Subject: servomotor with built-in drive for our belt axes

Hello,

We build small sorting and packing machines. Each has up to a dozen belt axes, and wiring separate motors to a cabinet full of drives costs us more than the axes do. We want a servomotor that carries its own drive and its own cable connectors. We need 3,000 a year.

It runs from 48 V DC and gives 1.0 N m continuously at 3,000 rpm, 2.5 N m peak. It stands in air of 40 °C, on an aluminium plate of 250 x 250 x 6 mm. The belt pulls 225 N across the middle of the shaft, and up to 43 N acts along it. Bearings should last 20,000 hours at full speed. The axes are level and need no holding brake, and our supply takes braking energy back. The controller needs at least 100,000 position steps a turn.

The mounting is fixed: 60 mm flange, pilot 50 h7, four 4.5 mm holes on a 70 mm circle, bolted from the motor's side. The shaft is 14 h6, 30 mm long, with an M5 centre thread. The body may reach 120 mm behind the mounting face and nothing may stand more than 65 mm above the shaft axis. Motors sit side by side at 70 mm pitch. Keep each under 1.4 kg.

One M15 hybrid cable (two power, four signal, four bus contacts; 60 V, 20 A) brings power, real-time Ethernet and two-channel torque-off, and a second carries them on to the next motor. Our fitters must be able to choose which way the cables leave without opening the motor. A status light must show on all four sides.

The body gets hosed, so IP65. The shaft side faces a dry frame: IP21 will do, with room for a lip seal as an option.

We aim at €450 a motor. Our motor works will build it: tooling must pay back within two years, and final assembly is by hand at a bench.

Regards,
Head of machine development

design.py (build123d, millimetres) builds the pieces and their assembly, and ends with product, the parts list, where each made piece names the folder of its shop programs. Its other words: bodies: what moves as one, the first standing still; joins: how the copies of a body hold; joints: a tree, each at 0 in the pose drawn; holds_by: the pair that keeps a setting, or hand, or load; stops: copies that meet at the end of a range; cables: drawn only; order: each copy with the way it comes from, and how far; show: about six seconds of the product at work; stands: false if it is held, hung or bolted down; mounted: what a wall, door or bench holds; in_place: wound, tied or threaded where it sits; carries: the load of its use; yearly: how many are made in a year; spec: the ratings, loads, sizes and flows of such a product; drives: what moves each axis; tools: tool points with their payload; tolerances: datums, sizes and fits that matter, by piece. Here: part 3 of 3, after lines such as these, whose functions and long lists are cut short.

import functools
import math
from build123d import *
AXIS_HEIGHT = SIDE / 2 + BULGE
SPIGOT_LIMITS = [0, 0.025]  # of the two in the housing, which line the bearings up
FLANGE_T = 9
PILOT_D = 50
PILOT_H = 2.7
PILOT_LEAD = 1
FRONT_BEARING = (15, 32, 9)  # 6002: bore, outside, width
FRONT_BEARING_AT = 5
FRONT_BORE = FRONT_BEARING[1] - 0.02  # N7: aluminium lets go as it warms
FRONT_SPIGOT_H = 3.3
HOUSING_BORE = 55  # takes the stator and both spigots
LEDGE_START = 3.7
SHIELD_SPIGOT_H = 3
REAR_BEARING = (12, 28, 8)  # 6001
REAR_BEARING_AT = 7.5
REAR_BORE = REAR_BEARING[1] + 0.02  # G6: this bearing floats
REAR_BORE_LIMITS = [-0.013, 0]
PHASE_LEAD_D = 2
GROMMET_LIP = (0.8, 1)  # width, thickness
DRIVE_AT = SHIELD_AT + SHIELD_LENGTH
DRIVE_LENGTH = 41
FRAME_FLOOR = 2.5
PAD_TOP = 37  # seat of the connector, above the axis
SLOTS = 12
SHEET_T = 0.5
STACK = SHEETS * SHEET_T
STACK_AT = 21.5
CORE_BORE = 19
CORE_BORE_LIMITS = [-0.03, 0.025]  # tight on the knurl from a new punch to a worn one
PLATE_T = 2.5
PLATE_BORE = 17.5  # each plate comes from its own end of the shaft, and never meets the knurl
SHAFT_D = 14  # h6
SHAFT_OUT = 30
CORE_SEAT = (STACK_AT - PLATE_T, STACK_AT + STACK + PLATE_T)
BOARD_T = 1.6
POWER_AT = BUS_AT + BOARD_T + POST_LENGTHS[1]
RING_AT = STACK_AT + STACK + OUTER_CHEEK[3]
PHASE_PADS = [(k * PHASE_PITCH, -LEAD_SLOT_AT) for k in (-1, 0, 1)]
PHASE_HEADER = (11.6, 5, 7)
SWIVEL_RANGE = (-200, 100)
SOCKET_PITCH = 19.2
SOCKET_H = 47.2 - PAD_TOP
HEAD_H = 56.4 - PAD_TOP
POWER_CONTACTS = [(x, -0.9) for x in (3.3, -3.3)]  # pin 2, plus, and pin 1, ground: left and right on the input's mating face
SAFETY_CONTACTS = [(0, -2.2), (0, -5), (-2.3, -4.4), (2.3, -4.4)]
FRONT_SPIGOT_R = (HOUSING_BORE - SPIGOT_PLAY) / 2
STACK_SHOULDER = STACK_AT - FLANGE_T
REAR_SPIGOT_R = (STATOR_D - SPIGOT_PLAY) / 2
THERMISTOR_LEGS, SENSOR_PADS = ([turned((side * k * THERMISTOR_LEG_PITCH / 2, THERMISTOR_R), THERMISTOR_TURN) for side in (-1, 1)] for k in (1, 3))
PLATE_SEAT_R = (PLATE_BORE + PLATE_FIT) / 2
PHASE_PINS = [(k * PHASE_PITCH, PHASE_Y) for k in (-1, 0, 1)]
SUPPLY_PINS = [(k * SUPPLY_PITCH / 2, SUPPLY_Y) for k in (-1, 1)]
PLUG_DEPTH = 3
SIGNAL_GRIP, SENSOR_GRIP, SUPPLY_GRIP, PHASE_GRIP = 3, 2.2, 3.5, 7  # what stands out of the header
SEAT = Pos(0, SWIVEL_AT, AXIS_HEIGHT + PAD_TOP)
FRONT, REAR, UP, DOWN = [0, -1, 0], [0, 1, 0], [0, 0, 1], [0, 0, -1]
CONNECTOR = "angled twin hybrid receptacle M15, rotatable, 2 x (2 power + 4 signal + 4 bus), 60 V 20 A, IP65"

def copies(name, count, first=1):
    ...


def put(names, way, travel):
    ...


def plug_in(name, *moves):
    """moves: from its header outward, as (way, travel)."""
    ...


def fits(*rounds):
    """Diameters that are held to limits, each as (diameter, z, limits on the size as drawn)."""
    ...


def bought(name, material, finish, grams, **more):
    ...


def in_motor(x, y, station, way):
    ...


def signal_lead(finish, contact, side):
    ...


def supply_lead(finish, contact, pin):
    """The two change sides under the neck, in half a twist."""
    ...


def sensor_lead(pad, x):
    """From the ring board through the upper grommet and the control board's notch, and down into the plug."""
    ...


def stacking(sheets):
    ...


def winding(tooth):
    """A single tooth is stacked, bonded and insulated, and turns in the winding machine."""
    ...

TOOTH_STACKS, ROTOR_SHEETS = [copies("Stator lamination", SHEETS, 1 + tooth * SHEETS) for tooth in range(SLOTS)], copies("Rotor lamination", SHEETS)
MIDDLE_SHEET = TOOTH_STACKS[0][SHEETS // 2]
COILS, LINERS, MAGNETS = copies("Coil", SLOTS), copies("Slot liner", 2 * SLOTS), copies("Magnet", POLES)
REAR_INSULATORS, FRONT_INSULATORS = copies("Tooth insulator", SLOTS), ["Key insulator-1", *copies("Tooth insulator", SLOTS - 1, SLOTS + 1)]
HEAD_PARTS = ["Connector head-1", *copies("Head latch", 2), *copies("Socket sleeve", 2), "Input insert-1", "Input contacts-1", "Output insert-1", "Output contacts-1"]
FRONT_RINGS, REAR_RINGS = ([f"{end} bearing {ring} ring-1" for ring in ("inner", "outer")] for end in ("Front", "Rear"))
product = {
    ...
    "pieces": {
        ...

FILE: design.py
        "Input insert": bought(CONNECTOR, "pbt", "#d2650f plastic", 2.6),
        "Output insert": bought(CONNECTOR, "pbt", "#d2650f plastic", 2.6),
        "Input contacts": bought(CONNECTOR, "brass", "gold", 1.3),
        "Output contacts": bought(CONNECTOR, "brass", "gold", 1.1),
    },
    "tolerances": {
        "Flange": fits((PILOT_D, (PILOT_LEAD - PILOT_H) / 2, "h7"), (2 * FRONT_SPIGOT_R, FLANGE_T + FRONT_SPIGOT_H / 2, SPIGOT_LIMITS),
                       (FRONT_BORE, FRONT_BEARING_AT + FRONT_BEARING[2] / 2, "JS7")),
        "Stator housing": fits(*[(HOUSING_BORE, z, "H7") for z in (LEDGE_START / 2, STACK_SHOULDER + STACK / 2)]),
        "Rear shield": fits((2 * REAR_SPIGOT_R, -SHIELD_SPIGOT_H / 2, SPIGOT_LIMITS), (REAR_BORE, REAR_BEARING_AT + REAR_BEARING[2] / 2, REAR_BORE_LIMITS)),
        "Shaft": fits((SHAFT_D, -SHAFT_OUT / 2, "h6"), *[(2 * PLATE_SEAT_R, z + PLATE_T / 2, "js7") for z in (CORE_SEAT[0], STACK_AT + STACK)]),
        "Balance plate": fits((PLATE_BORE, PLATE_T / 2, "JS7")),
        "Rotor lamination": fits((CORE_BORE, SHEET_T / 2, CORE_BORE_LIMITS)),
    },
    "bodies": {
        "frame": ["Flange-1"],
        "rotor": ["Shaft-1", *copies("Balance plate", 2), *ROTOR_SHEETS, *MAGNETS, "Magnet sleeve-1", FRONT_RINGS[0], "Snap ring-1", REAR_RINGS[0], "Magnet holder-1", "Encoder magnet-1"],
        "connector": [*HEAD_PARTS, "Connector hood-1"],
    },
    "joins": [
        *[[a, b, "glue"] for stack in (*TOOTH_STACKS, ROTOR_SHEETS) for a, b in zip(stack, stack[1:])],  # bonding varnish
        [MIDDLE_SHEET, "Stator housing-1", "press"],
        *[[piece, "Potting-1", "glue"] for piece in (*[stack[0] for stack in TOOTH_STACKS], *FRONT_INSULATORS, *REAR_INSULATORS, "Thermistor-1", "Stator housing-1")],  # it bonds coils and liners too
        *[[piece, "Ring board-1", "solder"] for piece in (*COILS, "Thermistor-1")],
        *[[piece, "Shaft-1", "press"] for piece in (*ROTOR_SHEETS[:-1], *copies("Balance plate", 2), FRONT_RINGS[0], REAR_RINGS[0])],  # the last sheet lies over the lead-in
        *[[magnet, piece, "glue"] for magnet in MAGNETS for piece in ("Balance plate-1", "Magnet sleeve-1")],
        *[[grommet, "Drive frame-1", "press"] for grommet in copies("Lead grommet", 2)],
        ["Thermal pad-1", "Cover-1", "glue"],  # self-adhesive
        ["Magnet holder-1", "Shaft-1", "glue"], ["Encoder magnet-1", "Magnet holder-1", "glue"],
        [FRONT_RINGS[1], "Flange-1", "press"],
        # The dowels are m6 in H7, only tapped in; each is captive between two blind holes
        ["Dowel-1", "Stator housing-1", "press"], ["Dowel-2", "Stator housing-1", "press"], ["Dowel-3", "Rear shield-1", "press"],
        *[[part, "Control board-1", "solder"] for part in ("Angle sensor-1", "Thermistor header-1", "Short mezzanine header-1")],
        *[[part, "Bus board-1", "solder"] for part in ("Mezzanine socket-1", "Tall mezzanine header-1", "Signal header-1")],
        *[[part, "Power board-1", "solder"] for part in ("Mezzanine socket-2", "Supply header-1", "Phase header-1", *copies("MOSFET", 6))],
        # Plugs are held by their contacts and latches, which aren't drawn, and come out by hand
        *[[f"{name} plug-1", f"{name} header-1", "press"] for name in ("Thermistor", "Signal", "Supply", "Phase")],
        *[["Connector hood-1", latch, "snap"] for latch in copies("Head latch", 2)],
    ],
    "joints": [
        {"name": "shaft", "type": "hinge", "on": "frame", "moves": "rotor", "at": [0, FRONT_BEARING_AT, AXIS_HEIGHT], "axis": REAR},
        {"name": "swivel", "type": "hinge", "on": "frame", "moves": "connector", "at": list(SEAT.position), "axis": UP, "range": list(SWIVEL_RANGE),
         "holds_by": ["Connector head-1", "Connector base-1"]},  # by the friction of the seal inside the bought neck, which isn't drawn
    ],
    "stops": [{"joint": "swivel", "at": end, "between": ["Connector head-1", "Connector base-1"]} for end in SWIVEL_RANGE],
    # 4 x 19 turns a phase at 0.157 mWb a pole, hot, give 0.125 N m/A. Rated: 8.2 A rms and 37 W in the copper. Peak: 21.5 A rms, 30 A at the crest.
    # At 3,000 rpm these take 21 and 26 of the 27.7 V that a phase gets from 48 V.
    # The rating holds in air of 40 C on a 250 x 250 x 6 aluminium plate: 51 W lost over 1.2 W/K bring the case to 82 C and the boards to about 90 C.
    # Every part on them is a 105 or 125 C type. On a poorer mount, the thermistors in the winding and on the power board turn the current down.
    "drives": [{"joint": "shaft", "by": [MIDDLE_SHEET, "Magnet sleeve-1"], "rated": 1.0, "peak": 2.5, "speed": 18000, "brake": False}],
    "tools": [{"on": "Shaft-1", "at": [0, -SHAFT_OUT / 2, AXIS_HEIGHT], "payload_kg": 23}],  # it lifts nothing: this is a belt's pull of 225 N across the shaft
    # Rails
    #   48 V (24 to 60), 7.6 A rated, 23 A peak: input socket, pins 2 and 1 -> red and black leads, 1.5 mm2 -> supply plug -> power board.
    #        The machine's protective low-voltage supply has the fuse, and takes the braking energy back. If it can't, the bridge shorts the winding at 64 V.
    #        Power (20 A, 40 A peak), torque-off and earth loop on to the output socket by links in the connector's head, which aren't drawn
    #   12 V, 0.15 A: step-down converter on the power board. The gate drivers get it through two switches in series, one for each torque-off channel.
    #   3.3 V, 0.4 A: second converter on the power board -> mezzanine connectors -> bus and control boards.
    #   2.5 V and 1.2 V, 0.1 A each: regulators on the bus board, for its transformers and its controller's core.
    # Loads and inputs
    #   Motor: three half bridges on the power board -> phase plug -> three 1 mm2 leads -> ring board -> twelve coils in a star.
    #   Encoder: chip on the control board, facing the shaft's magnet; it needs no cable.
    #   Thermistor: ring board -> two white leads -> plug on the control board.
    #   Torque-off A and B (24 V, 5 mA; off under 10 V), their return and functional earth: yellow lead -> middle of the signal plug -> optocouplers
    #        on the bus board -> the two switches. The microcontroller only watches them, through resistors too large to hold one on.
    #        Earth goes on through a plated post hole and its post to the frame, and by the bare joint faces to all of the housing.
    #   Bus in and out: a blue and a violet quad -> both ends of the signal plug -> transformers on the bus board.
    # The five leads from the connector are tied as one loom, and plugged in with the cover 25 mm back; they then lie in the power board's notch, 12 x 7.5 under
    # the cover's wall. The 35 mm that this needs curl up under the opening as the cover closes, and twist with the swivel; they aren't drawn
    "cables": [
        *[{"d": PHASE_LEAD_D, "finish": finish,
           "through": [in_motor(*pad, RING_AT + BOARD_T, REAR), in_motor(*pad, DRIVE_AT + FRAME_FLOOR + GROMMET_LIP[1], REAR), in_motor(*pin, POWER_AT - PHASE_HEADER[2] - PHASE_GRIP, REAR)]}
          for pad, pin, finish in zip(PHASE_PADS, PHASE_PINS, ("brown plastic", "black plastic", "grey plastic"))],
        *[sensor_lead(pad, x) for pad, x in zip(SENSOR_PADS, (-0.5, 0.5))],
        *[supply_lead(finish, contact, pin) for finish, contact, pin in zip(("red plastic", "black plastic"), POWER_CONTACTS, SUPPLY_PINS)],
        signal_lead("blue plastic", (SOCKET_PITCH / 2, SOCKET_H + 4), 1),
        signal_lead("yellow plastic", (SOCKET_PITCH / 2, SOCKET_H + SAFETY_CONTACTS[0][1]), 0),
        signal_lead("violet plastic", (-SOCKET_PITCH / 2, SOCKET_H + 4), -1),
    ],
    "order": [
        *[winding(tooth) for tooth in range(SLOTS)],
        {"group": "stator", "steps": [  # round a mandrel, tongue in groove; a band holds the ring until it is in the housing
            {"put": ["@tooth 1"]},
            *[put(f"@tooth {tooth + 1}", REAR, 50) for tooth in range(1, SLOTS)],
            put("Thermistor-1", REAR, 10),
            put("Ring board-1", REAR, 10)]},
        {"group": "core", "steps": stacking(ROTOR_SHEETS)},  # in a fixture that lines the noses up, and baked to one block
        {"group": "rotor", "steps": [
            {"put": ["Shaft-1"]},
            put("Balance plate-1", FRONT, 55),
            put("@core", REAR, 50),
            put(MAGNETS, REAR, 45),
            put("Balance plate-2", REAR, 25),
            put("Magnet sleeve-1", REAR, 50),
            put("Magnet holder-1", REAR, 15),
            put("Encoder magnet-1", REAR, 10),
            put(REAR_RINGS, REAR, 20)]},
        {"group": "front end", "steps": [{"put": ["Flange-1"]}, put(FRONT_RINGS, REAR, 20), put("Circlip-1", REAR, 10), put("@rotor", REAR, 55),
                                         put("Snap ring-1", FRONT, 40), put("Flange O-ring-1", REAR, 65)]},
        {"group": "shield", "steps": [{"put": ["Rear shield-1"]}, put("Dowel-3", REAR, 10), put("Shim ring-1", FRONT, 25), put("Wave washer-1", FRONT, 25),
                                      put("Shield O-ring-1", FRONT, 10)]},
        {"group": "control", "steps": [{"put": ["Control board-1"]}, put("Angle sensor-1", FRONT, 10), put(["Thermistor header-1", "Short mezzanine header-1"], REAR, 10)]},
        {"group": "bus", "steps": [{"put": ["Bus board-1"]}, put("Mezzanine socket-1", FRONT, 10), put(["Tall mezzanine header-1", "Signal header-1"], REAR, 10)]},
        {"group": "power", "steps": [{"put": ["Power board-1"]}, put(copies("MOSFET", 6), REAR, 10), put(["Mezzanine socket-2", "Supply header-1", "Phase header-1"], FRONT, 10)]},
        {"group": "cover", "steps": [
            {"put": ["Cover-1"]},
            put("Thermal pad-1", FRONT, 35),
            put("Connector O-ring-1", UP, 10),
            put(["Connector base-1", *HEAD_PARTS], UP, 20),
            put(copies("Connector screw", 4), UP, 25),
            put("Connector hood-1", UP, 15)]},
        {"put": ["Stator housing-1"]},
        put("Dowel-1", FRONT, 10),
        put("Dowel-2", REAR, 10),
        put("@stator", REAR, 40),
        {"put": ["Potting-1"], "in_place": "poured"},
        put("@front end", FRONT, 65),
        put("@shield", REAR, 25),
        put(copies("Tie screw", 4), FRONT, 65),
        put("Frame O-ring-1", REAR, 10),
        put("Drive frame-1", REAR, 10),
        put(copies("Frame screw", 4), REAR, 20),
        put(copies("Lead grommet", 2), REAR, 15),
        put("@control", REAR, 15),
        plug_in("Thermistor plug-1", (UP, PLUG_DEPTH + 0.5), (REAR, 10)),
        put(copies("Short post", 4), REAR, 15),
        put("@bus", REAR, 10),
        put(copies("Long post", 4), REAR, 15),
        put("@power", REAR, 20),
        put(copies("Board screw", 4), REAR, 10),
        plug_in("Phase plug-1", (FRONT, PLUG_DEPTH + 0.5), (DOWN, 20)),
        put("Band O-ring-1", REAR, 40),
        put("Light band-1", REAR, 40),
        put("Band O-ring-2", REAR, 35),
        put("Signal plug-1", UP, 15),
        put("Supply plug-1", UP, 15),
        put("@cover", REAR, 70),
        put(copies("Cover screw", 4), REAR, 45),
    ],
    "show": [
        {"move": {"swivel": 100}, "seconds": 0.8},
        {"move": {"swivel": -180}, "seconds": 1.4},
        {"light": True, "seconds": 0.4},
        {"move": {"shaft": 90}, "seconds": 0.5},
        {"move": {"shaft": -90}, "seconds": 0.5},
        {"move": {"shaft": 1440}, "seconds": 2, "steady": True},
        {"move": {"swivel": 0}, "seconds": 0.9},
    ],
    "carries": [{"on": ["Shaft-1"], "newtons": 225}],
    "stands": False,
    "mounted": ["Flange-1"],
    "spec": {
        "size": [2 * AXIS_HEIGHT, SHAFT_OUT + DRIVE_AT + DRIVE_LENGTH, AXIS_HEIGHT + PAD_TOP + HEAD_H],
        "grams": 1150,
        "mates": [["Flange-1", "PCD 70"], ["Shaft-1", "M5"]],
        "volts": 48, "watts": 365, "ip": 65,  # of the body; without the optional lip seal the shaft side is only IP21
        "loads": [{"joint": "shaft", "newton_metres": 2.5}, {"on": "Shaft-1", "newtons": 43, "way": REAR}],
    },
}
